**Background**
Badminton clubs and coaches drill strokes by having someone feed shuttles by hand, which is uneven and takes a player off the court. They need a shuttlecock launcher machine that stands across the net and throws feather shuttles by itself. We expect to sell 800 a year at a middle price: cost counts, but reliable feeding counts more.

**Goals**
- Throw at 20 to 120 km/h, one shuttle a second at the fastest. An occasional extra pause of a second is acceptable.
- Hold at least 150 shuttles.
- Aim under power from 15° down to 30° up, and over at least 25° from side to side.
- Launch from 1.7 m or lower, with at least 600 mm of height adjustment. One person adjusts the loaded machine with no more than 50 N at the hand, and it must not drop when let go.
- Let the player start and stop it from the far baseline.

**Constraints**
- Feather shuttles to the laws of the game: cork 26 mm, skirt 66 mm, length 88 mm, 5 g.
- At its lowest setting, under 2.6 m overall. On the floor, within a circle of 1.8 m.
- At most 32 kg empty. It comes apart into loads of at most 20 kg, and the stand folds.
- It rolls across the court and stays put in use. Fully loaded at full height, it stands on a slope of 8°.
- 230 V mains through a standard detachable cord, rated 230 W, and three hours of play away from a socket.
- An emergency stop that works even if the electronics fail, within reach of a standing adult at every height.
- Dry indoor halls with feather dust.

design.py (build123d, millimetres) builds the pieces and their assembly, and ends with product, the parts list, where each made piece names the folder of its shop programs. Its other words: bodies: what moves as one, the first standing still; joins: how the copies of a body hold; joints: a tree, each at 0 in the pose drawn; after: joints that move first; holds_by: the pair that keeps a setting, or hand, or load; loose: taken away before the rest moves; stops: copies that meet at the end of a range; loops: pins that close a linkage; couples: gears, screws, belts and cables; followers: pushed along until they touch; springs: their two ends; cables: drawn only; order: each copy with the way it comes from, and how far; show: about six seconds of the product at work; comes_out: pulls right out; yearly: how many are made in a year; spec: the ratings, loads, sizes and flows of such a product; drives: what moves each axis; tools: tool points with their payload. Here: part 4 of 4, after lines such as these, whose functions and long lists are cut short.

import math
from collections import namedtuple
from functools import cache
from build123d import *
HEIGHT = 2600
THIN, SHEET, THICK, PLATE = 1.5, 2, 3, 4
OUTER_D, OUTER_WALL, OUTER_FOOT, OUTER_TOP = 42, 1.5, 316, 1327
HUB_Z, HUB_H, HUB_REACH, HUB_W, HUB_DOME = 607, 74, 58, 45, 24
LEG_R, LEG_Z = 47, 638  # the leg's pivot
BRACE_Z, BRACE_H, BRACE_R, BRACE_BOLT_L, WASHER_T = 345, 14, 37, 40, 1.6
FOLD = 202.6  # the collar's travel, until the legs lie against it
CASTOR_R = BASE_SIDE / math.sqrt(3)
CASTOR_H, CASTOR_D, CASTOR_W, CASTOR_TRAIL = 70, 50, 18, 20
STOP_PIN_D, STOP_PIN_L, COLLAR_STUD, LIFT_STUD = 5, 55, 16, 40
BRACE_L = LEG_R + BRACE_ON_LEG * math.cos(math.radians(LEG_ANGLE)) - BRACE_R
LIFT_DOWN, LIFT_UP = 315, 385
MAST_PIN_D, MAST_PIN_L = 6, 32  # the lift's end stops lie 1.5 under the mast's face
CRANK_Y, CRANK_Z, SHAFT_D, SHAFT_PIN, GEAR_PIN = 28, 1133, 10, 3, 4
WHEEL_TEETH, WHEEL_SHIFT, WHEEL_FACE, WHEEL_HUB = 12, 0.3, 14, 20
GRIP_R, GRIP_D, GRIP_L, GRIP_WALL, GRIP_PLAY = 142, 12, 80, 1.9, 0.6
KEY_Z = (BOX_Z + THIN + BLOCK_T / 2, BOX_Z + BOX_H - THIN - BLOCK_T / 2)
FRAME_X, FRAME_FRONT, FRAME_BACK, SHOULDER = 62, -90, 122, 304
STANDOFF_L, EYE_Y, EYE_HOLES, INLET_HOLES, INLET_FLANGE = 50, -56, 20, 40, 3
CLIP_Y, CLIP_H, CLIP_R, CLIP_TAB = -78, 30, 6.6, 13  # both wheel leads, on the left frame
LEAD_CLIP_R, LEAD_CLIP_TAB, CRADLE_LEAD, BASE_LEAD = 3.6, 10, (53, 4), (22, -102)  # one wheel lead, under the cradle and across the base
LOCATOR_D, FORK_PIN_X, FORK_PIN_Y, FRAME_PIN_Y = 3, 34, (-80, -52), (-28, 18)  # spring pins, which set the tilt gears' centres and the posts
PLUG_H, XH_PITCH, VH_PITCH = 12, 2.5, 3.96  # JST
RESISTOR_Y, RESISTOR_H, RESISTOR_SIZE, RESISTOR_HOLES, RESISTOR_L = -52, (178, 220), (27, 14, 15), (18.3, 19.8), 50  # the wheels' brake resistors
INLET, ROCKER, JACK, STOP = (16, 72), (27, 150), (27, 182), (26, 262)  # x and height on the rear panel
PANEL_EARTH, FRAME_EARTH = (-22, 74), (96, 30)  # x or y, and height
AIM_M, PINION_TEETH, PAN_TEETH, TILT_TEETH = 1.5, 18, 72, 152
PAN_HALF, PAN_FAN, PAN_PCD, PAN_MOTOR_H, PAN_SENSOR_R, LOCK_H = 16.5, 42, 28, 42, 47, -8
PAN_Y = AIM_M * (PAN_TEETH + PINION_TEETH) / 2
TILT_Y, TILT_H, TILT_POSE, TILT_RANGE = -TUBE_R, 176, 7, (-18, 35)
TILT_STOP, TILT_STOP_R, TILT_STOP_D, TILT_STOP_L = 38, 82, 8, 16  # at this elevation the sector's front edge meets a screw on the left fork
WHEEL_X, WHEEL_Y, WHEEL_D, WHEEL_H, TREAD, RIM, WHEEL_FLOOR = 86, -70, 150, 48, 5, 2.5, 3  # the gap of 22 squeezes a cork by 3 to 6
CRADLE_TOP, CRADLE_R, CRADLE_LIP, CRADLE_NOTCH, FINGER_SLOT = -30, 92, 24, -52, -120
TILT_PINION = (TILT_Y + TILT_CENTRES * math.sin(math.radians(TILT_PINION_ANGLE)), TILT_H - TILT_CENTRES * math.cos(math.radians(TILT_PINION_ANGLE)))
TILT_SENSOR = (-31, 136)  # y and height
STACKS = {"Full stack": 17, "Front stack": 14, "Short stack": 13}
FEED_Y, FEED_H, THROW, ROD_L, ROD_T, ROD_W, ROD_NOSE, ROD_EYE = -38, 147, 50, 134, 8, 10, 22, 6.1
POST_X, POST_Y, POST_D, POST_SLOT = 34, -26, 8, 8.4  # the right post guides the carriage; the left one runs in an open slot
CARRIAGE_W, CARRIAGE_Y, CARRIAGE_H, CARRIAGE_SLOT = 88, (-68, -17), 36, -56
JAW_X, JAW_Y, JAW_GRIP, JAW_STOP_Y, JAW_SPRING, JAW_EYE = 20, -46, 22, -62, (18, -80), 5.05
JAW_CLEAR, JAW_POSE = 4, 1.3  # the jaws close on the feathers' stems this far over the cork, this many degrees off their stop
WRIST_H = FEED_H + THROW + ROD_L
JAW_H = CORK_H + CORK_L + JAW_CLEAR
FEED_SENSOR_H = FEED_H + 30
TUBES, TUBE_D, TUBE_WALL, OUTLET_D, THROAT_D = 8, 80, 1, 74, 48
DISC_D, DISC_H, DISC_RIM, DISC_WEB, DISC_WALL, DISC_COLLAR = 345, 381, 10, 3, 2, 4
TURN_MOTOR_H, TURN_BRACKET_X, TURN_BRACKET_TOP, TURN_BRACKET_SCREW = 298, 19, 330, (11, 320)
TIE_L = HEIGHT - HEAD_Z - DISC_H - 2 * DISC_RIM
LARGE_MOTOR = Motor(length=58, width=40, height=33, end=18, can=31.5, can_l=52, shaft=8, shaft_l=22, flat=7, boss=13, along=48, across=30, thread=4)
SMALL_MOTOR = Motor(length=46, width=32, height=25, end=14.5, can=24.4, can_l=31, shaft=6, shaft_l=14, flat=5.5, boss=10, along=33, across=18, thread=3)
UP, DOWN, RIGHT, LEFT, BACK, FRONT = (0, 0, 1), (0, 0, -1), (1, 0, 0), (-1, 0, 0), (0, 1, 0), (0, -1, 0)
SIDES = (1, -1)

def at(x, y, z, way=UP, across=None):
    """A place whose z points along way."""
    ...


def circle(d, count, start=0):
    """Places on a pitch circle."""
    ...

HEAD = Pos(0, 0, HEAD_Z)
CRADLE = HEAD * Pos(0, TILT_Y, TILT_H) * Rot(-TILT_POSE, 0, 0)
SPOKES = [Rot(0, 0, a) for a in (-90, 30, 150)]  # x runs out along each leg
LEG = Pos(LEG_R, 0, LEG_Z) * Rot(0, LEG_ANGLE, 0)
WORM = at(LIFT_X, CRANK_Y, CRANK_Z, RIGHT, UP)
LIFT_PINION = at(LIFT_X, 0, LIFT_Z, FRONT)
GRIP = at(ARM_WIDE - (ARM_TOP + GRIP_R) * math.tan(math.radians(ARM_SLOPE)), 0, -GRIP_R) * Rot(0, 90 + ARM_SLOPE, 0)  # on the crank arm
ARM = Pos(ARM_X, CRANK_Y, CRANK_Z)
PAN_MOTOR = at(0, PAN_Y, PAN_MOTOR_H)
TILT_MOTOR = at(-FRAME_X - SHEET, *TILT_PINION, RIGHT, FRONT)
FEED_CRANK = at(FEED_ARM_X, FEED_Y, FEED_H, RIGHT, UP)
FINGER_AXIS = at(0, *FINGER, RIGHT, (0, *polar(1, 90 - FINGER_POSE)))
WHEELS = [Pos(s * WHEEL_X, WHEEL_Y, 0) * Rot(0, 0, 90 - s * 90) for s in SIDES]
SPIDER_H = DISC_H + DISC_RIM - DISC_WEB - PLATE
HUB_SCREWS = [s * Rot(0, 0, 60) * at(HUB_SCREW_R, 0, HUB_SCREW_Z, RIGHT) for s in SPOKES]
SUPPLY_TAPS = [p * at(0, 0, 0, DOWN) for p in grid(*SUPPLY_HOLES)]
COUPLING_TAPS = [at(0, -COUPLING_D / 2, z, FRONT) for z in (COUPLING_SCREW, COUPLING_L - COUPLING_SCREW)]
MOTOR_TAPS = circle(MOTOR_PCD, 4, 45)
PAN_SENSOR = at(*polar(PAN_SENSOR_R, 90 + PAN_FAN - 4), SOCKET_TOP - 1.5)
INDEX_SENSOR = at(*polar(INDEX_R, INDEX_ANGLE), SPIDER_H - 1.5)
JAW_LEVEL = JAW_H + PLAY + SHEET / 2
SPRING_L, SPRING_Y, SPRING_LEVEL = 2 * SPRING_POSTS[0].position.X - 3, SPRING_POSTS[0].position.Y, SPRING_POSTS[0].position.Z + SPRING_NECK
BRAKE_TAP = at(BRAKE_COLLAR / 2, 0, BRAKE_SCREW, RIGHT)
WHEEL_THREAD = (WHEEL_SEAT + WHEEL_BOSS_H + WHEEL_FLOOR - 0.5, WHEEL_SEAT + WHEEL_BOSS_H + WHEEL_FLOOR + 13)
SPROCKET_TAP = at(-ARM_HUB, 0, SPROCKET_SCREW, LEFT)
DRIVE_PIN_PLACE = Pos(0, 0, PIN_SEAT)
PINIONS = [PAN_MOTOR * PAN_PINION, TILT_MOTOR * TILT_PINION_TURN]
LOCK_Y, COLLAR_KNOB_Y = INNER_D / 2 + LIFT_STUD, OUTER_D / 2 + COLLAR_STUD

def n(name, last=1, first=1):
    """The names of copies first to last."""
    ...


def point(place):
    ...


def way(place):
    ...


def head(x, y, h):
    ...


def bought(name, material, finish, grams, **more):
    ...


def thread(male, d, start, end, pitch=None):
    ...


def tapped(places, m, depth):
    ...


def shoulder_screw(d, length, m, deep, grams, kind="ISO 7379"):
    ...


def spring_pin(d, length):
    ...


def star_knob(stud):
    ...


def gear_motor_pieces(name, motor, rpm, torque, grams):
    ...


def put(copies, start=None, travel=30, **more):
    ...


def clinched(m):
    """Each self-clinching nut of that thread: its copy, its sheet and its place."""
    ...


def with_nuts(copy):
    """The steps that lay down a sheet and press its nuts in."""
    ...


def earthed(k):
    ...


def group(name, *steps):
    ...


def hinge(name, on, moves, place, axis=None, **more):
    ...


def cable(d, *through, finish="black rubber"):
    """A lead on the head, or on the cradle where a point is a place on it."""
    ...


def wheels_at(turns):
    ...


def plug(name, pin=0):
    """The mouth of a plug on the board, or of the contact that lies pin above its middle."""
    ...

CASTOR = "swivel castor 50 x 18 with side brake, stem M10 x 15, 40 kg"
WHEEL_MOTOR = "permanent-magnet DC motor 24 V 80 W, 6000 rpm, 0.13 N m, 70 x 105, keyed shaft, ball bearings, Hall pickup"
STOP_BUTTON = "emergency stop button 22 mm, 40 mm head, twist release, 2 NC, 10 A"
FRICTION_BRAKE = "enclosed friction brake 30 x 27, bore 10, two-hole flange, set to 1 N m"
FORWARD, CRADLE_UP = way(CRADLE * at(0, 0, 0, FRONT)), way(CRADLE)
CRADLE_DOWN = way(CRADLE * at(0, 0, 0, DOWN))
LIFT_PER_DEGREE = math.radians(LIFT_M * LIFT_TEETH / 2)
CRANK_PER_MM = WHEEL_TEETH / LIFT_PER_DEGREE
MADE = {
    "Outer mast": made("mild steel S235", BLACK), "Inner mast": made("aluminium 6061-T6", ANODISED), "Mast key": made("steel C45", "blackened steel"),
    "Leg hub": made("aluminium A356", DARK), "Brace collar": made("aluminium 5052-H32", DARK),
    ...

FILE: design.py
# Set screws, castor stems, the crank pin, the grip screw and the screws of the keys, wheel motors and sectors go in with medium threadlocker.
# Worm, worm wheel, rack, keys and both sectors are greased on assembly, with lithium EP grease, NLGI 2.
STANDARD = {
    "ISO7380 M3x6": ["Board screw", "Sensor screw", "Resistor screw", "Carousel motor screw"], "ISO7380 M3x8": ["Inlet screw"],
    "ISO7380 M4x6": ["Tilt motor screw", "Supply screw", "Clip screw", "Lead clip screw"],
    "ISO7380 M4x8": ["Lid screw", "Housing screw", "Base screw", "Gear motor screw", "Guard screw", "Battery screw", "Deck screw", "Panel screw", "Cover screw", "Carousel bracket screw", "Holder screw", "Crank brake screw"],
    "ISO7380 M4x10": ["Seat screw", "Cup screw"], "ISO7380 M4x12": ["Post screw", "Lug screw", "Tie screw"],
    "ISO7380 M4x14": ["Carousel hub screw"], "ISO7380 M4x16": ["Spider screw"], "ISO7380 M4x20": ["Plug screw"],
    "ISO7380 M5x10": ["Pan sector screw", "Wheel motor screw"], "ISO7380 M5x12": ["Case screw", "Tilt sector screw"],
    "ISO7380 M5x30": ["Short tie screw"], "ISO4762 M5x80": ["Long tie screw"], "ISO7380 M5x16": ["Key screw"],
    "ISO4026 M3x6": ["Arm screw"], "ISO4026 M4x6": ["Pinion screw", "Sprocket screw", "Brake hub screw"], "ISO4026 M5x10": ["Coupling screw"],
    "ISO4026 M8x30": ["Lock screw"], "CLINCH M3": ["Clinch nut M3"], "CLINCH M4": ["Clinch nut M4"], "STANDOFF M3x16": ["Board standoff"], "STUD M4x10": ["Earth stud"],
    "ISO10511 M4": ["Earth nut"], "ISO7040 M5": ["Brace nut", "Tilt pivot nut"], "ISO7040 M6": ["Leg nut", "Tilt stop nut"], "ISO7040 M8": ["Wheel nut"],
    "ISO4035 M6": ["Foot nut"], "ISO4035 M8x1": ["Sensor nut", "Index nut", "Socket nut"], "ISO7089 M6": ["Brace washer"], "ISO7089 M8": ["Wheel washer"],
    "DIN6799 8": ["Crank clip"], "DIN6799 6": ["Finger clip"],
    "BEARING 6802": ["Carousel bearing inner", "Carousel bearing outer"], "SWITCH rocker": ["Battery switch"], "JACK 5.5x2.1": ["Charging socket"],
}
UNITS = {
    "Mast cap": bought("ribbed tube end plug for tube 42 x 1.5", "HDPE", "black plastic", 7), "Leg plug": bought("ribbed tube end plug for tube 32 x 1.2", "HDPE", "black plastic", 4),
    "Stop pin": spring_pin(STOP_PIN_D, STOP_PIN_L), "Mast pin": spring_pin(MAST_PIN_D, MAST_PIN_L), "Gear pin": spring_pin(GEAR_PIN, WHEEL_HUB), "Crank arm pin": spring_pin(SHAFT_PIN, 16),
    "Base pin": spring_pin(LOCATOR_D, 6), "Sector pin": spring_pin(LOCATOR_D, 10),
    "Wrist pin": bought("half-length grooved pin ISO 8741 6 x 60", "steel", "steel", 13), "Jaw stop": bought("grooved pin ISO 8744 4 x 14", "steel", "steel", 1.4),
    "Spring post": bought("grooved pin with neck DIN 1469 3 x 8", "steel", "steel", 0.4), "Tolerance ring": bought("tolerance ring 10 x 11.5 x 12, slip torque 6 N m", "spring steel", "steel", 1),
    "Crank brake": bought(FRICTION_BRAKE, "aluminium", "aluminium", 24), "Crank brake hub": bought(FRICTION_BRAKE, "steel", "steel", 42, threads=tapped([BRAKE_TAP], 4, 5.5)),
    **{name: bought("cone point set screw ISO 4027 M6 x 10", "alloy steel 12.9", "blackened steel", 1.4, threads=[thread(True, 6, (0, 0, 0), (0, 0, -7.7))]) for name in ("Hub screw", "Block screw")},
    "Long tie spacer": bought("aluminium spacer 5.3 x 8 x 65", "aluminium", "aluminium", 5), "Short tie spacer": bought("aluminium spacer 5.3 x 8 x 15", "aluminium", "aluminium", 1.1),
    "Earth washer": bought("serrated lock washer DIN 6798 A 4.3", "spring steel", "zinc steel", 0.2), "Earth terminal": bought("insulated crimp ring lug for an M4 stud and 1 mm2 wire", "copper", "red plastic", 0.7),
    "Collar knob": star_knob(COLLAR_STUD), "Lift knob": star_knob(LIFT_STUD),
    "Castor head": bought(CASTOR, "zinc steel", "zinc steel", 37, threads=[thread(True, 10, (0, 0, 0), (0, 0, 15))]),
    "Castor fork": bought(CASTOR, "zinc steel", "zinc steel", 57), "Castor wheel": bought(CASTOR, "rubber", "#2c2c2e rubber", 32),
    "Castor nut": bought("hexagon weld nut M10", "steel", "steel", 10, threads=tapped([Pos(0, 0, 8)], 10, 8)),
    "Lift bush": bought("flanged sintered bush 10 x 16 x 8, flange 22 x 3", "sintered bronze", "bronze", 10),
    "Tilt bush": bought("flanged composite bush 6 x 8 x 8, flange 12 x 1", "sintered bronze", "bronze", 2),
    "Leg bolt": shoulder_screw(8, HUB_W, 6, 11, 25), "Brace bolt": shoulder_screw(6, BRACE_BOLT_L, 5, 9.5, 12.5), "Grip screw": shoulder_screw(8, GRIP_L, 6, 11, 39), "Tilt pivot": shoulder_screw(6, 10, 5, 9.5, 6),
    "Tilt stop": shoulder_screw(TILT_STOP_D, TILT_STOP_L, 6, 11, 13), "Crank pin": shoulder_screw(6, 10, 5, 6, 5, "short thread"), "Jaw screw": shoulder_screw(5, 2.3, 4, 8, 3, "shoulder ground to length"),
    "Pan bearing inner": bought("ball bearing 6809-2RS, 45 x 58 x 7", "bearing steel 100Cr6", "steel", 17), "Pan bearing outer": bought("ball bearing 6809-2RS, 45 x 58 x 7", "bearing steel 100Cr6", "steel", 23),
    "Finger bearing inner": bought("flanged ball bearing F688-ZZ, 8 x 16 x 5", "bearing steel 100Cr6", "steel", 1.5), "Finger bearing outer": bought("flanged ball bearing F688-ZZ, 8 x 16 x 5", "bearing steel 100Cr6", "steel", 3),
    # The shim is picked on assembly, for 0.05 of end play in the pan bearings
    "Pan shim": bought("shim ring 45 x 50 x 1", "steel", "steel", 3),
    "Carousel coupling": bought("Oldham coupling 25 x 28, bores 6 and 8, 3 N m, for 1 mm of offset", "aluminium", "aluminium", 26, threads=tapped(COUPLING_TAPS, 5, 8.5)),
    "Drive pin circlip": bought("shaft circlip DIN 471 15 x 1, groove 14.3 x 1.1", "spring steel", "blackened steel", 0.7, flexible=True),
    "Foot": bought("rubber foot with stud 30 x 25, M6 x 18", "rubber", "black rubber", 22, threads=[thread(True, 6, (0, 0, 0), (0, 0, 18))]),
    "Cable clip": bought("nylon cable clamp and cord grip, P type, 11 mm", "PA6", "black plastic", 1), "Lead clip": bought("nylon cable clamp, P type, 5 mm", "PA6", "black plastic", 0.6),
    "Grommet": bought("rubber grommet 25 x 19 x 2", "rubber", "black rubber", 3),
    **gear_motor_pieces("Pan motor", LARGE_MOTOR, 30, 1.8, 390), **gear_motor_pieces("Tilt motor", LARGE_MOTOR, 60, 1, 390),
    **gear_motor_pieces("Feed motor", LARGE_MOTOR, 100, 0.65, 390), **gear_motor_pieces("Carousel motor", SMALL_MOTOR, 10, 1, 150),
    "Wheel motor": bought(WHEEL_MOTOR, "steel", "#1c1d1f paint", 1110, threads=tapped(MOTOR_TAPS, 5, 9)),
    "Wheel motor shaft": bought(WHEEL_MOTOR, "steel", "steel", 90, threads=[thread(True, 8, *[(0, 0, z) for z in WHEEL_THREAD])]),
    "Sprocket": bought("sprocket 04C-1, 13 teeth, bore 8, tapped M4", "steel C45", "blackened steel", 20, threads=tapped([SPROCKET_TAP], 4, 5)),
    "Chain": bought("roller chain 04C-1, 48 pitches with connecting link", "steel", "grey steel", 42),
    "Home sensor": bought("inductive proximity sensor M8 x 1, 2 mm, NPN, 10 to 30 V", "stainless steel", "nickel", 14, threads=[thread(True, 8, (0, 0, 0), (0, 0, -35), 1)]),
    "Index sensor": bought("inductive proximity sensor M8 x 1, 2 mm on all metals, NPN, 10 to 30 V", "stainless steel", "nickel", 14, threads=[thread(True, 8, (0, 0, 0), (0, 0, -35), 1)]),
    "Brake resistor": bought("aluminium-housed wirewound resistor 1.2 ohm, 25 W", "aluminium", "aluminium", 16),
    "Remote": bought("Bluetooth hand remote with screen and start, pause and stop keys", "ABS", "black plastic", 70), "Remote holder": bought("screw-on pocket for the hand remote", "ABS", "black plastic", 11),
    "Shuttle sensor": bought("diffuse photoelectric sensor, 100 mm, NPN, 10 to 30 V", "ABS", "black plastic", 12, threads=tapped(circle(EYE_HOLES, 2), 3, 6)),
    "Power supply": bought("enclosed power supply 24 V 350 W, 14.6 A, 100 to 240 V in, 215 x 115 x 30, with terminal cover", "aluminium", "aluminium", 760, threads=tapped(SUPPLY_TAPS, 4, 4.5)),
    "Battery": bought("lithium-ion battery pack 7S4P, 25 V 10 Ah, with 15 A fuse, protection board and thermistor, flanged case", "ABS", "black plastic", 1450),
    "Cover standoff": bought("male-female hexagon standoff M4 x 50 + 8, brass", "brass", "brass", 18, threads=[thread(True, 4, (0, 0, 0), (0, 0, -8)), *tapped([Pos(0, 0, STANDOFF_L)], 4, 8)]),
    "Mains inlet": bought("C14 power entry module with two-pole mains switch and T 6.3 A fuse, 250 V, screw flange, shrouded terminals", "PA6", "black plastic", 30),
    "Stop button": bought(STOP_BUTTON, "PA6", "red plastic", 28, threads=[thread(True, 22, (0, 0, 0), (0, 0, -13), 1.5)]),
    "Stop contacts": bought(STOP_BUTTON, "PA6", "black plastic", 32, threads=[thread(False, 22, (0, 0, 0), (0, 0, -6), 1.5)]),
    **{name: bought(f"{count} nested feather shuttlecocks", "cork and feathers", "#cfd0d2 plastic", 5 * count, prop=True) for name, count in STACKS.items()},
    "Shuttle": bought("feather shuttlecock", "cork and feathers", "#cfd0d2 plastic", 5, prop=True),
}
LEGS = range(1, 4)
SHOT = 900  # the first stretch of a shuttle's flight

# Rails. Mains: C14 inlet with switch and fuse, at most 1.8 A at 230 V and 3.8 A at 110 V, to the supply.
# Earth: the inlet's pin has a wire each to the supply and to studs on bare metal in the rear panel and the right frame.
# Bus, 24 V: the supply (14.6 A) or the battery (25 V, 15 A), chosen by a 30 A relay on the board, then a 20 A fuse.
# Control rail, 24 V, 0.3 A: from the supply, or from the bus through the battery switch, lead "switch". Converters make 5 V and 3.3 V of it for logic and encoders.
# Motor rail: the bus through a 30 A relay. With the control rail it would take 11.3 A at rated load and 14.3 A with all six drives at their limits.
# The controller caps both rails at 8 A together: it sets aside 1.25 A for each gear motor that runs, and the wheels share the rest.
# Stop: both contacts of the button, lead "stop", feed the coils of the motor relay and of a relay in each wheel's lead. When either opens, the rail goes dead,
# and each wheel is parted from it and put on its brake resistor, with no help from the controller. The controller holds the coils' other end:
# it lets go on the remote's stop key, on a lost link, when the mains fails and after any stop, until start is pressed.
# Wheel motors, 4.3 A rated, and their Hall pickups: a switch and a shunt each, which hold it to 10 A in its winding and 4.5 A from the rail; leads "right wheel" and "left wheel".
# The wheels turn against each other: the left motor's two power cores are crossed in its plug, pins 1 and 2.
# Brake resistors: 8.3 A and 170 J from full speed, in a loop of their own that feeds nothing to the rail; leads "right brake" and "left brake".
# Gear motors, 0.6 A rated, and their encoders: four bridges limited to 1.25 A, their peak torque; leads "pan", "tilt", "feed" and "carousel". Their worms are the brakes.
# Home, index and shuttle sensors, 24 V: five inputs, leads "pan sensor", "tilt sensor", "feed sensor", "index sensor" and "eye".
LEAD_Z, LEAD_H, CLIP_X = CRADLE_TOP - PLATE - LEAD_CLIP_R, SHEET + LEAD_CLIP_R, CLIP_R - FRAME_X
LEAD_BOW = [(-28, -44), (-26, -19), (-18, -5), (-5, 0), (0, 0), (5, 0), (18, -5)]  # along and up, from the clip's middle
CRADLE_LEADS = {s: [Pos(s * 66, -41, -126), Pos(s * 56, -27, -112), *[Pos(s * CRADLE_LEAD[0], CRADLE_LEAD[1] + y, LEAD_Z + z) for y, z in LEAD_BOW]] for s in SIDES}
CABLES = [
    cable(6, (16, 99.5, 62), (24, 93, 60), (44, 96, 62), (63, 99, 62), (82, 96, 58), (99, 76, 46), (98, 58, 38), (90, 48, 36)),
    cable(2.5, (10, 99.5, 56), (6, 92, 55), (-6, 94, 52), (-16, 108, 49), (PANEL_EARTH[0], 118, 51), (PANEL_EARTH[0], FRAME_BACK - 2.4, PANEL_EARTH[1] - 17), finish="green rubber"),
    cable(2.5, (23, 99.5, 54), (27, 91, 52), (38, 74, 40), (52, 68, 32), (FRAME_X - 2.4, FRAME_EARTH[0] - 17, FRAME_EARTH[1]), finish="green rubber"),
    cable(5, (90, 10, 36), (102, 24, 42), (104, 70, 62), (86, 100, 70), (63, 103, 71), (44, 92, 80), (10, 86, 81), (-36, 96, 76), (-63, 102, 71), (-88, 104, 78), (-104, 100, 114), plug("supply"), finish="red rubber"),
    cable(5, (9, 90, 140), (24, 91, 128), (26, 92, 104), (8, 93, 86), (-34, 104, 70), (-63, 106, 66), (-86, 111, 73), (-98, 108, 100), plug("battery"), finish="red rubber"),
    *[cable(1.4, (ROCKER[0] + 3.5 * s, 106, ROCKER[1]), (ROCKER[0] + 3 * s, 90, 156), (22 + 2 * s, 60, 210 + s), (s, 34, 252 + 1.5 * s), (-44, 17, 266 + 1.5 * s), (-63, 16, 267 + 1.5 * s), (-86, 22, 258 + 1.5 * s),
            (-102, 78, 210 + 2 * s), plug("switch", s * XH_PITCH / 2), finish="red rubber") for s in SIDES],
    cable(3, (27, 110.5, 182), (25, 100, 182), (18, 92, 182), (9, 90, 182)),
    cable(5, (26, 76.5, 262), (18, 56, 263), (-20, 32, 266), (-46, 22, 268), (-63, 22, 268), (-86, 34, 262), (-100, 80, 226), plug("stop"), finish="red rubber"),
    # Each wheel's lead hangs in a bow from its clip under the cradle; the right one then crosses on the base, 37 below the finger's sweep
    cable(5, *CRADLE_LEADS[1], (54, -72, 84), (53, -80, 42), (43, -97, 12), *[(x, BASE_LEAD[1], LEAD_H) for x in (27, 17, -17, -27)], (-43, -102, 12), (-53, -96, 24), (CLIP_X, -83, CLIP_H - 2.6), (CLIP_X, -72, CLIP_H - 2.6),
          (-63, -57, CLIP_H - 3), (-90, -42, 32), (-106, -32, 58), (-104, -18, 102), plug("right wheel")),
    cable(5, *CRADLE_LEADS[-1], (-53, -95, 96), (-50, -106, 62), (-53, -102, 41), (CLIP_X, -83, CLIP_H + 2.6), (CLIP_X, -72, CLIP_H + 2.6),
          (-63, -57, CLIP_H + 3), (-90, -49, 38), (-106, -42, 62), (-106, -24, 134), plug("left wheel")),
    *[cable(2.5, (-FRAME_X - SHEET - RESISTOR_SIZE[2] / 2 - 1.5, RESISTOR_Y + s * (RESISTOR_L / 2 - 2), h), (-86, RESISTOR_Y + s * (RESISTOR_L / 2 - 4), h - 3), (-96 + 2 * s, -30 + 6 * s, h - 22), plug(name, s * VH_PITCH / 2))
      for name, h in zip(("right brake", "left brake"), RESISTOR_H) for s in SIDES],
    cable(4, (43.5, FEED_Y, 48.5), (47, -30, 34), (50, 0, 30), (46, 26, 60), (20, 30, 82), (-30, 14, 86), (-50, -24, 104), (-54, -46, 114), (-63, -56, 118), (-88, -52, 134), (-102, -26, 170), plug("feed")),
    cable(3, (50.5, FEED_Y, FEED_SENSOR_H), (57, -30, FEED_SENSOR_H), (52, 0, 184), (30, 20, 226), (-24, 12, 264), (-63, 14, 272), (-86, 8, 262), (-97, -4, 232), plug("feed sensor")),
    cable(3, (-80, *TILT_SENSOR), (-97, -35, 144), (-108, -30, 194), plug("tilt sensor")),
    cable(4, (-80.5, TILT_PINION[0] + 98.5, TILT_PINION[1]), (-84, 56, 76), (-96, 56, 90), (-98, 36, 104), plug("tilt")),
    cable(4, (-98.5, PAN_Y, 25.5), (-106, PAN_Y, 38), (-107, 66, 80), (-101, 56, 104), plug("pan")),
    cable(3, (*tuple(PAN_SENSOR.position)[:2], 26), (-38, 37, 17), (-51, 36, 24), (-54, 40, 52), (-50, 76, 62), (-54, 92, 63), (-63, 96, 63), (-80, 94, 70), (-95, 78, 96), plug("pan sensor")),
    cable(4, (0, 69, TURN_MOTOR_H - 12.5), (-14, 80, 286), (-32, 71, 285), (-46, 32, 278), (-63, 24, 276), (-86, 26, 268), (-95, 33, 248), plug("carousel")),
    cable(3, (*tuple(INDEX_SENSOR.position)[:2], SPIDER_H - 40), (-34, 48, 322), (-48, 24, 288), (-63, 20, 278.5), (-86, 20, 272), (-95, 21, 250), plug("index sensor")),
    cable(3, (-15.5, -52, 360), (-30, -48, 357), (-50, -36, 355), (-55, -10, 340), (-52, 10, 290), (-63, 16, 276), (-84, 13, 271), (-95, 10, 250), plug("eye")),
]

product = {
    "name": "Shuttlecock feeding robot on a crank tripod",
    "yearly": 800,
    "pieces": {
        **{name: {"folder": name.lower().replace(" ", "_"), **piece} for name, piece in MADE.items()},
        **{name: {"bought": size} for size, names in STANDARD.items() for name in names},
        **UNITS,
    },
    "bodies": {
        "stand": ["Outer mast-1"],
        "collar": ["Brace collar-1"], "collar knob": ["Collar knob-1"], "lift knob": ["Lift knob-1"],
        **{f"leg {k}": [f"{name}-{k}" for name in ("Leg", "Leg plug", "Castor bracket", "Castor head", "Castor nut")] for k in LEGS},
        **{f"brace {k}": [c for name in ("Brace", "Brace bolt", "Brace nut") for c in n(name, 2 * k, 2 * k - 1)] + n("Brace washer", 4 * k, 4 * k - 3) for k in LEGS},
        **{f"castor {k}": [f"Castor fork-{k}"] for k in LEGS},
        **{f"castor wheel {k}": [f"Castor wheel-{k}"] for k in LEGS},
        "crank": ["Crank shaft-1", "Worm-1", "Tolerance ring-1", "Worm spacer-1", "Crank clip-1", "Crank brake hub-1", "Brake hub screw-1", "Crank arm-1", "Crank arm pin-1", "Grip screw-1"], "grip": ["Crank grip-1"],
        "lift pinion": ["Pinion shaft-1", "Lift pinion-1", "Worm wheel-1", *n("Gear pin", 2)],
        "mast": ["Inner mast-1", "Rack-1", *n("Mast pin", 2), "Mast plug-1", *n("Plug screw", 2), "Mast socket-1", "Lock screw-1", *n("Pan bearing inner", 2), "Pan shim-1", "Pan sector-1", *n("Pan sector screw", 3)],
        "head": [
            "Base-1", "Pan housing-1", *n("Pan bearing outer", 2), *n("Housing screw", 6), *n("Foot", 4), *n("Foot nut", 8), "Pan bracket-1", *n("Base screw", 10),
            "Pan motor-1", "Tilt motor-1", "Feed motor-1", *n("Gear motor screw", 8), *n("Tilt motor screw", 4), *n("Home sensor", 3), *n("Sensor nut", 4),
            "Right fork-1", "Left fork-1", *n("Post", 2), *n("Post screw", 4), "Chain-1", *n("Finger bearing outer", 2), *n("Tilt pivot", 2), *n("Tilt pivot nut", 2),
            *[nut for nut, _, _ in clinched(4) + clinched(3)], *[copy for name in ("stud", "washer", "terminal", "nut") for copy in n(f"Earth {name}", 2)],
            "Right frame-1", "Left frame-1", *n("Grommet", 5), "Cable clip-1", "Clip screw-1", "Power supply-1", *n("Supply screw", 4), "Battery-1", *n("Battery screw", 4),
            "Control board-1", *n("Board standoff", 4), *n("Board screw", 4), "Deck-1", *n("Deck screw", 4), "Shuttle sensor-1", *n("Sensor screw", 2),
            "Carousel motor-1", *n("Carousel motor screw", 4), "Carousel bracket-1", *n("Carousel bracket screw", 2), "Bearing cup-1", *n("Cup screw", 4), *n("Carousel bearing outer", 2), "Index sensor-1", *n("Index nut", 2),
            *n("Base pin", 6), "Tilt stop-1", "Tilt stop nut-1", *n("Lead clip", 2), *n("Lead clip screw", 2), *n("Brake resistor", 2), *n("Resistor screw", 4),
            "Rear panel-1", *n("Panel screw", 4), "Mains inlet-1", *n("Inlet screw", 2), "Battery switch-1", "Charging socket-1", "Socket nut-1", "Stop button-1", "Stop contacts-1",
            *n("Cover standoff", 4), "Right cover-1", "Left cover-1", *n("Cover screw", 8)],
        "pan pinion": ["Pan motor shaft-1", "Motor pinion-1", "Pinion screw-1"], "tilt pinion": ["Tilt motor shaft-1", "Motor pinion-2", "Pinion screw-2"],
        "cradle": ["Cradle plate-1", *n("Tilt lug", 2), *n("Tilt bush", 2), *n("Lug screw", 4), *n("Seat", 2), *n("Seat screw", 4), "Tilt sector-1", *n("Tilt sector screw", 2),
                   *n("Wheel motor", 2), *n("Wheel motor screw", 8), *n("Wheel guard", 2), *n("Guard screw", 6), *n("Sector pin", 2), *n("Lead clip", 4, 3), *n("Lead clip screw", 4, 3)],
        **{f"{side} wheel": [f"{name}-{k}" for name in ("Wheel motor shaft", "Wheel hub", "Wheel tread", "Wheel washer", "Wheel nut")] for k, side in ((1, "right"), (2, "left"))},
        "feed crank": ["Feed motor shaft-1", "Feed crank-1", "Crank pin-1", "Sprocket-1", "Sprocket screw-1", "Arm screw-1"], "feed rod": ["Feed rod-1"],
        "carriage": ["Carriage-1", "Wrist pin-1", "Jaw stop-1", *n("Jaw screw", 2)],
        "right jaw": ["Jaw-1", "Spring post-1"], "left jaw": ["Jaw-2", "Spring post-2"],
        "finger": ["Finger shaft-1", "Finger-1", "Sprocket-2", "Sprocket screw-2", "Arm screw-2", *n("Finger bearing inner", 2), *n("Finger clip", 2)],
        "carousel": ["Carousel motor shaft-1", "Drive pin-1", "Drive pin circlip-1", "Carousel coupling-1", *n("Coupling screw", 2), *n("Carousel bearing inner", 2),
                     "Carousel hub-1", "Carousel spider-1", *n("Spider screw", TUBES), *n("Carousel disc", 2), *n("Carousel hub screw", 4),
                     *n("Throat ring", TUBES), *n("Shuttle tube", TUBES), "Core tube-1", *n("Tie rod", TUBES), *n("Tie screw", TUBES), "Front stack-1", "Short stack-1", *n("Full stack", TUBES - 2)],
        "shuttle": ["Shuttle-1"],
    },
    "joins": [
        ["Mast cap-1", "Outer mast-1", "press"], ["Stop pin-1", "Outer mast-1", "press"],
        *[[f"Castor bracket-{k}", f"Leg-{k}", "weld"] for k in LEGS],  # TIG, along both cheeks
        *[[f"Castor nut-{k}", f"Castor bracket-{k}", "weld"] for k in LEGS],
        *[[f"Leg plug-{k}", f"Leg-{k}", "press"] for k in LEGS],
        *[[pin, "Inner mast-1", "press"] for pin in n("Mast pin", 2)], ["Mast pin-1", "Rack-1", "press"],
        *[[pin, piece, "press"] for k, sheet in enumerate(("Right fork-1", "Left fork-1", "Left frame-1"), 1) for pin in n("Base pin", 2 * k, 2 * k - 1) for piece in ("Base-1", sheet)],
        *[[pin, piece, "press"] for pin in n("Sector pin", 2) for piece in ("Tilt sector-1", "Tilt lug-2")],
        *[[bush, "Gear case-1", "press"] for bush in n("Lift bush", 3)], ["Lift bush-4", "Gear plate-1", "press"],
        *[[pin, piece, "press"] for pin, pieces in (("Gear pin-1", ("Lift pinion-1", "Pinion shaft-1")), ("Gear pin-2", ("Worm wheel-1", "Pinion shaft-1")), ("Tolerance ring-1", ("Worm-1", "Crank shaft-1")), ("Crank arm pin-1", ("Crank arm-1", "Crank shaft-1"))) for piece in pieces],
        *[[f"{ring}-{k}", piece.format(k), "press"] for k in (1, 2) for ring, piece in (("Pan bearing inner", "Mast socket-1"), ("Pan bearing outer", "Pan housing-1"), ("Tilt bush", "Tilt lug-{}"), ("Spring post", "Jaw-{}"), ("Finger bearing inner", "Finger shaft-1"))],
        ["Finger bearing outer-1", "Right fork-1", "press"], ["Finger bearing outer-2", "Left fork-1", "press"],
        *[[f"Carousel bearing {ring}-{k}", piece, "press"] for k in (1, 2) for ring, piece in (("inner", "Drive pin-1"), ("outer", "Bearing cup-1"))],
        *[[nut, sheet, "press"] for nut, sheet, _ in clinched(4) + clinched(3)], *[[post, "Left frame-1", "press"] for post in n("Board standoff", 4)],
        ["Earth stud-1", "Rear panel-1", "press"], ["Earth stud-2", "Right frame-1", "press"],
        ["Wrist pin-1", "Carriage-1", "press"], ["Jaw stop-1", "Carriage-1", "press"],
        *[[f"Wheel tread-{k}", f"Wheel hub-{k}", "overmould"] for k in (1, 2)],
        ["Battery switch-1", "Rear panel-1", "snap"], ["Carousel hub-1", "Drive pin-1", "rests"], ["Remote-1", "Remote holder-1", "rests"],
        *[[stack, ring, "rests"] for stack, ring in zip(["Front stack-1", "Short stack-1", *n("Full stack", TUBES - 2)], n("Throat ring", TUBES))],
    ],
    "joints": [
        {"name": "collar lock", "type": "screw", "on": "collar", "moves": "collar knob", "at": [0, COLLAR_KNOB_Y, BRACE_Z], "axis": BACK, "pitch": 1, "range": [0, 12 * 360], "comes_out": True},
        {"name": "fold", "type": "slide", "on": "stand", "moves": "collar", "at": [0, 0, BRACE_Z], "axis": UP, "range": [0, FOLD], "after": {"collar lock": 360}, "holds_by": ["Collar knob-1", "Outer mast-1"]},  # folded with the head taken off
        *[hinge(f"leg {k}", "stand", f"leg {k}", s * at(LEG_R, 0, LEG_Z, BACK)) for k, s in zip(LEGS, SPOKES)],
        *[hinge(f"brace {k}", "collar", f"brace {k}", s * at(BRACE_R, 0, BRACE_Z, BACK)) for k, s in zip(LEGS, SPOKES)],

        *[hinge(f"castor {k}", f"leg {k}", f"castor {k}", s * Pos(CASTOR_R, 0, CASTOR_H)) for k, s in zip(LEGS, SPOKES)],
        *[hinge(f"castor wheel {k}", f"castor {k}", f"castor wheel {k}", s * at(CASTOR_R + CASTOR_TRAIL, 0, CASTOR_D / 2, BACK)) for k, s in zip(LEGS, SPOKES)],
        {"name": "lift lock", "type": "screw", "on": "stand", "moves": "lift knob", "at": [0, LOCK_Y, KEY_Z[1]], "axis": BACK, "pitch": 1, "range": [0, 37 * 360], "comes_out": True},
        hinge("crank", "stand", "crank", WORM, LEFT, range=[-LIFT_DOWN * CRANK_PER_MM, LIFT_UP * CRANK_PER_MM], after={"lift lock": 360}, holds_by=["Worm-1", "Worm wheel-1"]),
        hinge("grip", "crank", "grip", ARM * GRIP),
        hinge("lift pinion", "stand", "lift pinion", LIFT_PINION, BACK),
        {"name": "lift", "type": "slide", "on": "stand", "moves": "mast", "at": [0, 0, OUTER_TOP], "axis": UP, "range": [-LIFT_DOWN, LIFT_UP], "holds_by": ["Lift knob-1", "Inner mast-1"]},
        hinge("pan", "mast", "head", HEAD, range=[-PAN_HALF, PAN_HALF]),
        hinge("pan pinion", "head", "pan pinion", HEAD * PAN_MOTOR),
        hinge("tilt", "head", "cradle", CRADLE, LEFT, range=[a - TILT_POSE for a in TILT_RANGE]),
        hinge("tilt pinion", "head", "tilt pinion", HEAD * TILT_MOTOR, LEFT),
        hinge("right wheel", "cradle", "right wheel", CRADLE * WHEELS[0]),
        hinge("left wheel", "cradle", "left wheel", CRADLE * WHEELS[1], CRADLE_DOWN),
        hinge("feed", "head", "feed crank", HEAD * FEED_CRANK),
        hinge("feed rod", "feed crank", "feed rod", HEAD * FEED_CRANK * Pos(THROW, 0, 0)),
        {"name": "gripper", "type": "slide", "on": "head", "moves": "carriage", "at": head(0, POST_Y, JAW_H - CARRIAGE_H / 2), "axis": DOWN, "range": [0, 2 * THROW]},
        hinge("right jaw", "carriage", "right jaw", HEAD * Pos(JAW_X, JAW_Y, JAW_LEVEL), UP, range=[-JAW_POSE, 26]),
        hinge("left jaw", "carriage", "left jaw", HEAD * Pos(-JAW_X, JAW_Y, JAW_LEVEL), DOWN, range=[-JAW_POSE, 26]),
        hinge("finger", "head", "finger", HEAD * FINGER_AXIS),
        hinge("carousel", "head", "carousel", HEAD * DRIVE_PIN_PLACE, after={"feed": 180}),
        {"name": "shot", "type": "slide", "on": "cradle", "moves": "shuttle", "at": point(CRADLE), "axis": FORWARD, "range": [0, SHOT], "loose": True},
    ],
    "stops": [
        {"joint": "fold", "at": 0, "between": ["Brace collar-1", "Stop pin-1"]}, {"joint": "fold", "at": FOLD, "between": ["Brace collar-1", "Leg-1"]},
        {"joint": "lift", "at": -LIFT_DOWN, "between": ["Mast pin-2", "Mast key-2"]}, {"joint": "lift", "at": LIFT_UP, "between": ["Mast pin-1", "Mast key-1"]},
        {"joint": "right jaw", "at": -JAW_POSE, "between": ["Jaw-1", "Jaw stop-1"]}, {"joint": "left jaw", "at": -JAW_POSE, "between": ["Jaw-2", "Jaw stop-1"]},
    ],
    "loops": [
        *[{"between": [f"brace {k}", f"leg {k}"], "at": point(s * Pos(BRACE_R + BRACE_L, 0, BRACE_Z)), "axis": way(s * at(0, 0, 0, BACK))} for k, s in zip(LEGS, SPOKES)],
        {"between": ["feed rod", "carriage"], "at": head(0, FEED_Y, WRIST_H), "axis": RIGHT},
    ],
    "couples": [
        {"follows": "lift pinion", "drive": "crank", "ratio": 1 / WHEEL_TEETH, "between": ["Worm wheel-1", "Worm-1"]},
        {"follows": "lift", "drive": "lift pinion", "ratio": LIFT_PER_DEGREE, "between": ["Rack-1", "Lift pinion-1"]},
        {"follows": "pan pinion", "drive": "pan", "ratio": PAN_TEETH / PINION_TEETH, "between": ["Motor pinion-1", "Pan sector-1"]},
        {"follows": "tilt pinion", "drive": "tilt", "ratio": -TILT_TEETH / PINION_TEETH, "between": ["Motor pinion-2", "Tilt sector-1"]},
        {"follows": "finger", "drive": "feed", "between": ["Sprocket-2", "Sprocket-1"], "belt": "Chain-1"},
    ],
    "followers": [{"joint": f"{side} jaw", "between": [f"Jaw-{k}", "Feed rod-1"], "toward": -1} for k, side in ((1, "right"), (2, "left"))],
    "springs": [{"copy": "Jaw spring-1", "from": ["left jaw", head(-SPRING_L / 2, SPRING_Y, SPRING_LEVEL)], "to": ["right jaw", head(SPRING_L / 2, SPRING_Y, SPRING_LEVEL)]}],
    "drives": [  # spur stages at 90 %
        {"joint": "pan", "by": ["Pan motor-1", "Pan motor shaft-1"], "rated": 6.5, "peak": 13, "speed": 45, "brake": True},
        {"joint": "tilt", "by": ["Tilt motor-1", "Tilt motor shaft-1"], "rated": 7.6, "peak": 15, "speed": 42, "brake": True},
        {"joint": "right wheel", "by": ["Wheel motor-1", "Wheel motor shaft-1"], "rated": 0.13, "peak": 0.3, "speed": 36000},
        {"joint": "left wheel", "by": ["Wheel motor-2", "Wheel motor shaft-2"], "rated": 0.13, "peak": 0.3, "speed": 36000},
        {"joint": "feed", "by": ["Feed motor-1", "Feed motor shaft-1"], "rated": 0.65, "peak": 1.3, "speed": 600, "brake": True},
        {"joint": "carousel", "by": ["Carousel motor-1", "Carousel motor shaft-1"], "rated": 1, "peak": 2, "speed": 60, "brake": True},
    ],
    "tools": [{"on": "Seat-1", "at": point(CRADLE * Pos(0, WHEEL_Y, 0)), "payload_kg": 0.005}, {"on": "Carousel disc-1", "at": head(0, 0, DISC_H + TIE_L / 2), "payload_kg": 1}],
    "cables": CABLES,
    "order": [
        group("inner mast", put("Inner mast-1"), put("Rack-1", DOWN, 830), put(n("Mast pin", 2), RIGHT, 40), put("Mast plug-1", DOWN), put(n("Plug screw", 2), DOWN)),
        put("Outer mast-1"), put("Leg hub-1", DOWN, 400), *[put(f"Hub screw-{k}", way(p)) for k, p in zip(LEGS, HUB_SCREWS)],
        put("Brace collar-1", DOWN, 60), put("Stop pin-1", BACK, 60), put("Mast cap-1", DOWN),
        put("@inner mast", UP, 720), put("Mast sleeve-1", UP, 500),
        put("Mast key-1", RIGHT), put("Mast block-1", UP, 650), put("Mast key-2", RIGHT), put("Mast block-2", UP, 500), put(n("Key screw", 2), RIGHT), put(n("Block screw", 2), LEFT),
        group("lift pinion", put("Pinion shaft-1"), put("Lift pinion-1", FRONT, 50), put("Worm wheel-1", BACK, 50), put(n("Gear pin", 2), RIGHT)),
        group("gear plate", put("Gear plate-1"), put("Lift bush-4", BACK, 15)),
        group("worm", put("Worm-1"), put("Tolerance ring-1", RIGHT, 20), put("Worm spacer-1", LEFT, 20)),
        group("gear case", put("Gear case-1"), put("Lift bush-1", LEFT, 15), put("Lift bush-2", RIGHT, 15), put("Lift bush-3", FRONT, 15),
              put("@lift pinion", FRONT, 100), put("@worm", DOWN, 60), put("Crank shaft-1", RIGHT, 220), put("Crank clip-1", DOWN, 40)),
        put("@gear case", path=[[14, 0, 0], [0, 120, 0]]), put(n("Case screw", 4), BACK), put("@gear plate", FRONT), put(n("Case screw", 8, 5), FRONT),
        put(["Long tie spacer-1", "Short tie spacer-1"], DOWN), put("Long tie screw-1", RIGHT, 85), put("Short tie screw-1", LEFT, 35),
        put("Gear cover-1", FRONT, 110), put(n("Lid screw", 2), UP), put(n("Lid screw", 4, 3), DOWN), put("Lift knob-1", BACK, 50),
        put("Remote holder-1", BACK), put(n("Holder screw", 2), BACK), put("Remote-1", UP, 40),
        put(["Crank brake-1", "Crank brake hub-1"], RIGHT, 70), put(n("Crank brake screw", 2), RIGHT), put("Brake hub screw-1", UP, 12),
        put("Crank arm-1", RIGHT, 40), put("Crank arm pin-1", BACK), put("Crank grip-1", way(ARM * GRIP)), put("Grip screw-1", way(ARM * GRIP), 100),
        *[step_ for k, s in zip(LEGS, SPOKES) for ahead, astern in [(way(s * at(0, 0, 0, BACK)), way(s * at(0, 0, 0, FRONT)))] for step_ in (
            group(f"bracket {k}", put(f"Castor bracket-{k}"), put(f"Castor nut-{k}", UP, 40)),
            group(f"leg {k}", put(f"Leg-{k}"), put(f"@bracket {k}", DOWN), put(f"Leg plug-{k}", way(s * LEG * at(0, 0, 0, RIGHT))), put([f"Castor head-{k}", f"Castor fork-{k}", f"Castor wheel-{k}"], DOWN)),
            put(f"@leg {k}", way(s * LEG * at(0, 0, 0, RIGHT)), 80), put(f"Leg bolt-{k}", ahead, 65), put(f"Leg nut-{k}", astern, 15),
            group(f"brace {k}", put(f"Brace-{2 * k - 1}"), put(n("Brace bolt", 2 * k, 2 * k - 1), ahead, 55), put([f"Brace washer-{4 * k - 3}", f"Brace washer-{4 * k - 1}"], astern, 55)),
            put(f"@brace {k}", ahead, 50), put([f"Brace washer-{4 * k - 2}", f"Brace washer-{4 * k}"], astern, 15), put(f"Brace-{2 * k}", astern, 13), put(n("Brace nut", 2 * k, 2 * k - 1), astern, 12))],
        put("Collar knob-1", BACK),
        group("pan housing", put("Pan housing-1"), put(["Pan bearing outer-1", "Pan bearing inner-1"], DOWN), put(["Pan bearing outer-2", "Pan bearing inner-2"], UP)),
        group("pan drive", *with_nuts("Pan bracket-1"), put(["Pan motor-1", "Pan motor shaft-1"], DOWN, 45), put(n("Gear motor screw", 4), UP), put("Motor pinion-1", UP), put("Pinion screw-1", LEFT),
              put("Home sensor-1", DOWN, 45), put("Sensor nut-1", UP)),
        group("finger", put("Finger shaft-1"), put("Finger-1", RIGHT, 40), put("Sprocket-2", RIGHT), put(["Sprocket screw-2", "Arm screw-2"], way(FINGER_AXIS * at(0, 0, 0, LEFT)), 12)),
        group("right fork", *with_nuts("Right fork-1"), put(["Finger bearing outer-1", "Finger bearing inner-1"], RIGHT), put("Post-1", UP), put("Post screw-1", DOWN),
              put(["Feed motor-1", "Feed motor shaft-1"], RIGHT), put(n("Gear motor screw", 8, 5), LEFT), put("Home sensor-2", RIGHT, 45), put("Sensor nut-2", RIGHT),
              put("Sprocket-1", LEFT), put("Sprocket screw-1", DOWN, 12), put("Feed crank-1", LEFT), put("Arm screw-1", DOWN, 12), put("@finger", LEFT, 40)),
        group("left fork", *with_nuts("Left fork-1"), put(["Finger bearing outer-2", "Finger bearing inner-2"], LEFT), put("Post-2", UP), put("Post screw-2", DOWN), put("Tilt stop-1", LEFT), put("Tilt stop nut-1", RIGHT)),
        group("gripper", put("Carriage-1"), put("Feed rod-1", BACK, 40), put("Wrist pin-1", LEFT, 70), put("Jaw stop-1", UP), put(n("Jaw", 2), UP), put(n("Jaw screw", 2), UP), put(n("Spring post", 2), UP), put("Jaw spring-1", UP)),
        group("cradle", put("Cradle plate-1"),
              put(["Wheel motor-1", "Wheel motor shaft-1"], CRADLE_DOWN, 45), put(["Wheel motor-2", "Wheel motor shaft-2"], CRADLE_DOWN, 45), put(n("Wheel motor screw", 8), CRADLE_UP),
              put(n("Tilt lug", 2), CRADLE_UP), put(n("Lug screw", 4), CRADLE_DOWN), put("Tilt bush-1", LEFT, 15), put("Tilt bush-2", RIGHT, 15),
              put(n("Lead clip", 4, 3), CRADLE_DOWN), put(n("Lead clip screw", 4, 3), CRADLE_DOWN)),
        *[group(f"wheel {k}", put(f"Wheel hub-{k}"), put(f"Wheel tread-{k}", in_place="poured")) for k in (1, 2)],  # the tread is injected round the hub
        group("left frame", *with_nuts("Left frame-1"), put(n("Board standoff", 4), RIGHT), put(n("Grommet", 5, 2), LEFT), put(["Tilt motor-1", "Tilt motor shaft-1"], LEFT), put(n("Tilt motor screw", 4), RIGHT),
              put("Motor pinion-2", RIGHT), put("Pinion screw-2", way(PINIONS[1] * at(0, 0, 0, RIGHT)), 12), put("Home sensor-3", LEFT, 45), put("Sensor nut-3", RIGHT), put("Sensor nut-4", LEFT),
              put(n("Brake resistor", 2), LEFT), put(n("Resistor screw", 4), LEFT),
              put("Cable clip-1", RIGHT), put("Clip screw-1", RIGHT), put("Battery-1", RIGHT), put(n("Battery screw", 4), RIGHT), put("Control board-1", LEFT), put(n("Board screw", 4), LEFT), put(n("Cover standoff", 4, 3), LEFT)),
        group("right frame", *with_nuts("Right frame-1"), *earthed(2), put("Grommet-1", RIGHT), put("Power supply-1", RIGHT), put(n("Supply screw", 4), LEFT), put(n("Cover standoff", 2), RIGHT)),
        group("spindle", put("Bearing cup-1"), put(["Carousel bearing outer-1", "Carousel bearing inner-1"], UP), put(["Carousel bearing outer-2", "Carousel bearing inner-2"], DOWN),
              put("Drive pin-1", UP, 60), put("Drive pin circlip-1", DOWN), put("Carousel coupling-1", DOWN), put("Coupling screw-2", FRONT, 12)),
        group("carousel drive", *with_nuts("Carousel bracket-1"), put(["Carousel motor-1", "Carousel motor shaft-1"], DOWN), put(n("Carousel motor screw", 4), UP)),
        group("deck", *with_nuts("Deck-1"), put("@spindle", UP, 70), put(n("Cup screw", 4), UP), put("Index sensor-1", DOWN), put("Index nut-1", UP), put("Index nut-2", DOWN),
              put("@carousel drive", DOWN), put(n("Carousel bracket screw", 2), BACK), put("Coupling screw-1", FRONT, 12), put("Shuttle sensor-1", DOWN), put(n("Sensor screw", 2), UP)),
        group("rear panel", *with_nuts("Rear panel-1"), *earthed(1), put("Mains inlet-1", BACK), put(n("Inlet screw", 2), BACK), put("Battery switch-1", BACK), put("Charging socket-1", BACK), put("Socket nut-1", FRONT),
              put("Stop button-1", BACK, 55), put("Stop contacts-1", FRONT, 55)),
        group("head", *with_nuts("Base-1"), put(n("Foot nut", 4), DOWN), put(n("Foot", 4), DOWN), put(n("Foot nut", 8, 5), UP, 40),
              put(n("Lead clip", 2), UP), put(n("Lead clip screw", 2), UP),
              put("@pan housing", UP), put(n("Housing screw", 6), DOWN), put("@pan drive", UP, 70), put(n("Base screw", 2), DOWN),
              put("Mast socket-1", DOWN, 80), put("Pan shim-1", UP), put("Pan sector-1", UP), put(n("Pan sector screw", 3), UP),
              put("@right fork", UP, 100), put("@left fork", path=[[-12, 0, 0], [0, 0, 220]]), put(n("Base pin", 4), DOWN), put(n("Base screw", 6, 3), DOWN),
              put(n("Finger clip", 2), way(FINGER_AXIS * at(0, 0, 0, LEFT)), 15), put("Chain-1", in_place="opened"),
              put("@gripper", UP, 200), put("Crank pin-1", path=[[-15, 0, 0], [0, -150, 0]]),
              put("@cradle", FORWARD, 160), put("Tilt pivot-1", RIGHT, 20), put("Tilt pivot-2", LEFT, 20), put("Tilt pivot nut-1", LEFT, 10), put("Tilt pivot nut-2", RIGHT, 10),
              put("Tilt sector-1", path=[[0, 15, 0], [-160, 0, 0]]), put(n("Sector pin", 2), LEFT, 15), put(n("Tilt sector screw", 2), LEFT, 15),
              put("@wheel 1", CRADLE_UP, 60), put("@wheel 2", CRADLE_UP, 60), put(n("Wheel washer", 2), CRADLE_UP, 45), put(n("Wheel nut", 2), CRADLE_UP, 45),
              put(n("Wheel guard", 2), CRADLE_UP, 65), put(n("Guard screw", 6), CRADLE_UP), put(n("Seat", 2), CRADLE_UP), put(n("Seat screw", 4), CRADLE_UP),
              put("@left frame", path=[[-10, 0, 0], [0, 0, 400]]), put("@right frame", path=[[5, 0, 0], [0, 0, 400]]), put(n("Base pin", 6, 5), DOWN), put(n("Base screw", 10, 7), DOWN),
              put("@deck", UP, 110), put([*n("Deck screw", 4), *n("Post screw", 4, 3)], UP), put("@rear panel", BACK, 70), put(n("Panel screw", 4), BACK),
              put("Right cover-1", RIGHT, 70), put("Left cover-1", LEFT, 70), put(n("Cover screw", 4), RIGHT), put(n("Cover screw", 8, 5), LEFT)),
        put("@head", UP, 100), put("Lock screw-1", LEFT, 35),
        group("carousel", put("Carousel hub-1"), put("Carousel spider-1", UP), put("Carousel disc-1", UP), put(n("Carousel hub screw", 4), UP), put("Core tube-1", UP), put(n("Tie rod", TUBES), UP), put(n("Spider screw", TUBES), DOWN),
              put(n("Throat ring", TUBES), UP), put(n("Shuttle tube", TUBES), UP), put("Carousel disc-2", UP), put(n("Tie screw", TUBES), UP)),
        put("Shuttle-1", path=[[0, 0, 50], [0, -200, 0]]), put("@carousel", UP, 60),
        put(["Front stack-1", "Short stack-1", *n("Full stack", TUBES - 2)], UP, 640),
    ],
    "show": [
        {"move": {"lift lock": 360}, "seconds": 0.3},
        {"move": {"crank": LIFT_UP * CRANK_PER_MM * 0.85}, "seconds": 1.8},
        {"move": {"lift lock": 0, "pan": PAN_HALF, "tilt": 25, **wheels_at(2)}, "seconds": 0.9},
        {"move": {"feed": 70, "shot": SHOT, **wheels_at(3)}, "seconds": 0.4, "steady": True},
        {"move": {"feed": 180, **wheels_at(4)}, "seconds": 0.4, "steady": True},
        {"move": {"carousel": 90, "pan": -PAN_HALF, "tilt": -20, **wheels_at(7)}, "seconds": 1.3},
        {"move": {"feed": 250, "shot": 0}, "seconds": 0.1, "steady": True},
        {"move": {"feed": 360, **wheels_at(8)}, "seconds": 0.4, "steady": True},
        {"move": {"feed": 430, "shot": SHOT, **wheels_at(9)}, "seconds": 0.4, "steady": True},
    ],
    "spec": {
        "size": [None, None, HEIGHT], "volts": 230, "watts": 230, "run_hours": 3,
        "grams": 26000,
        "work": [{"drive": "crank", "by": "hand", "out": "lift", "travel": LIFT_DOWN + LIFT_UP, "newtons": 210}],
    },
}
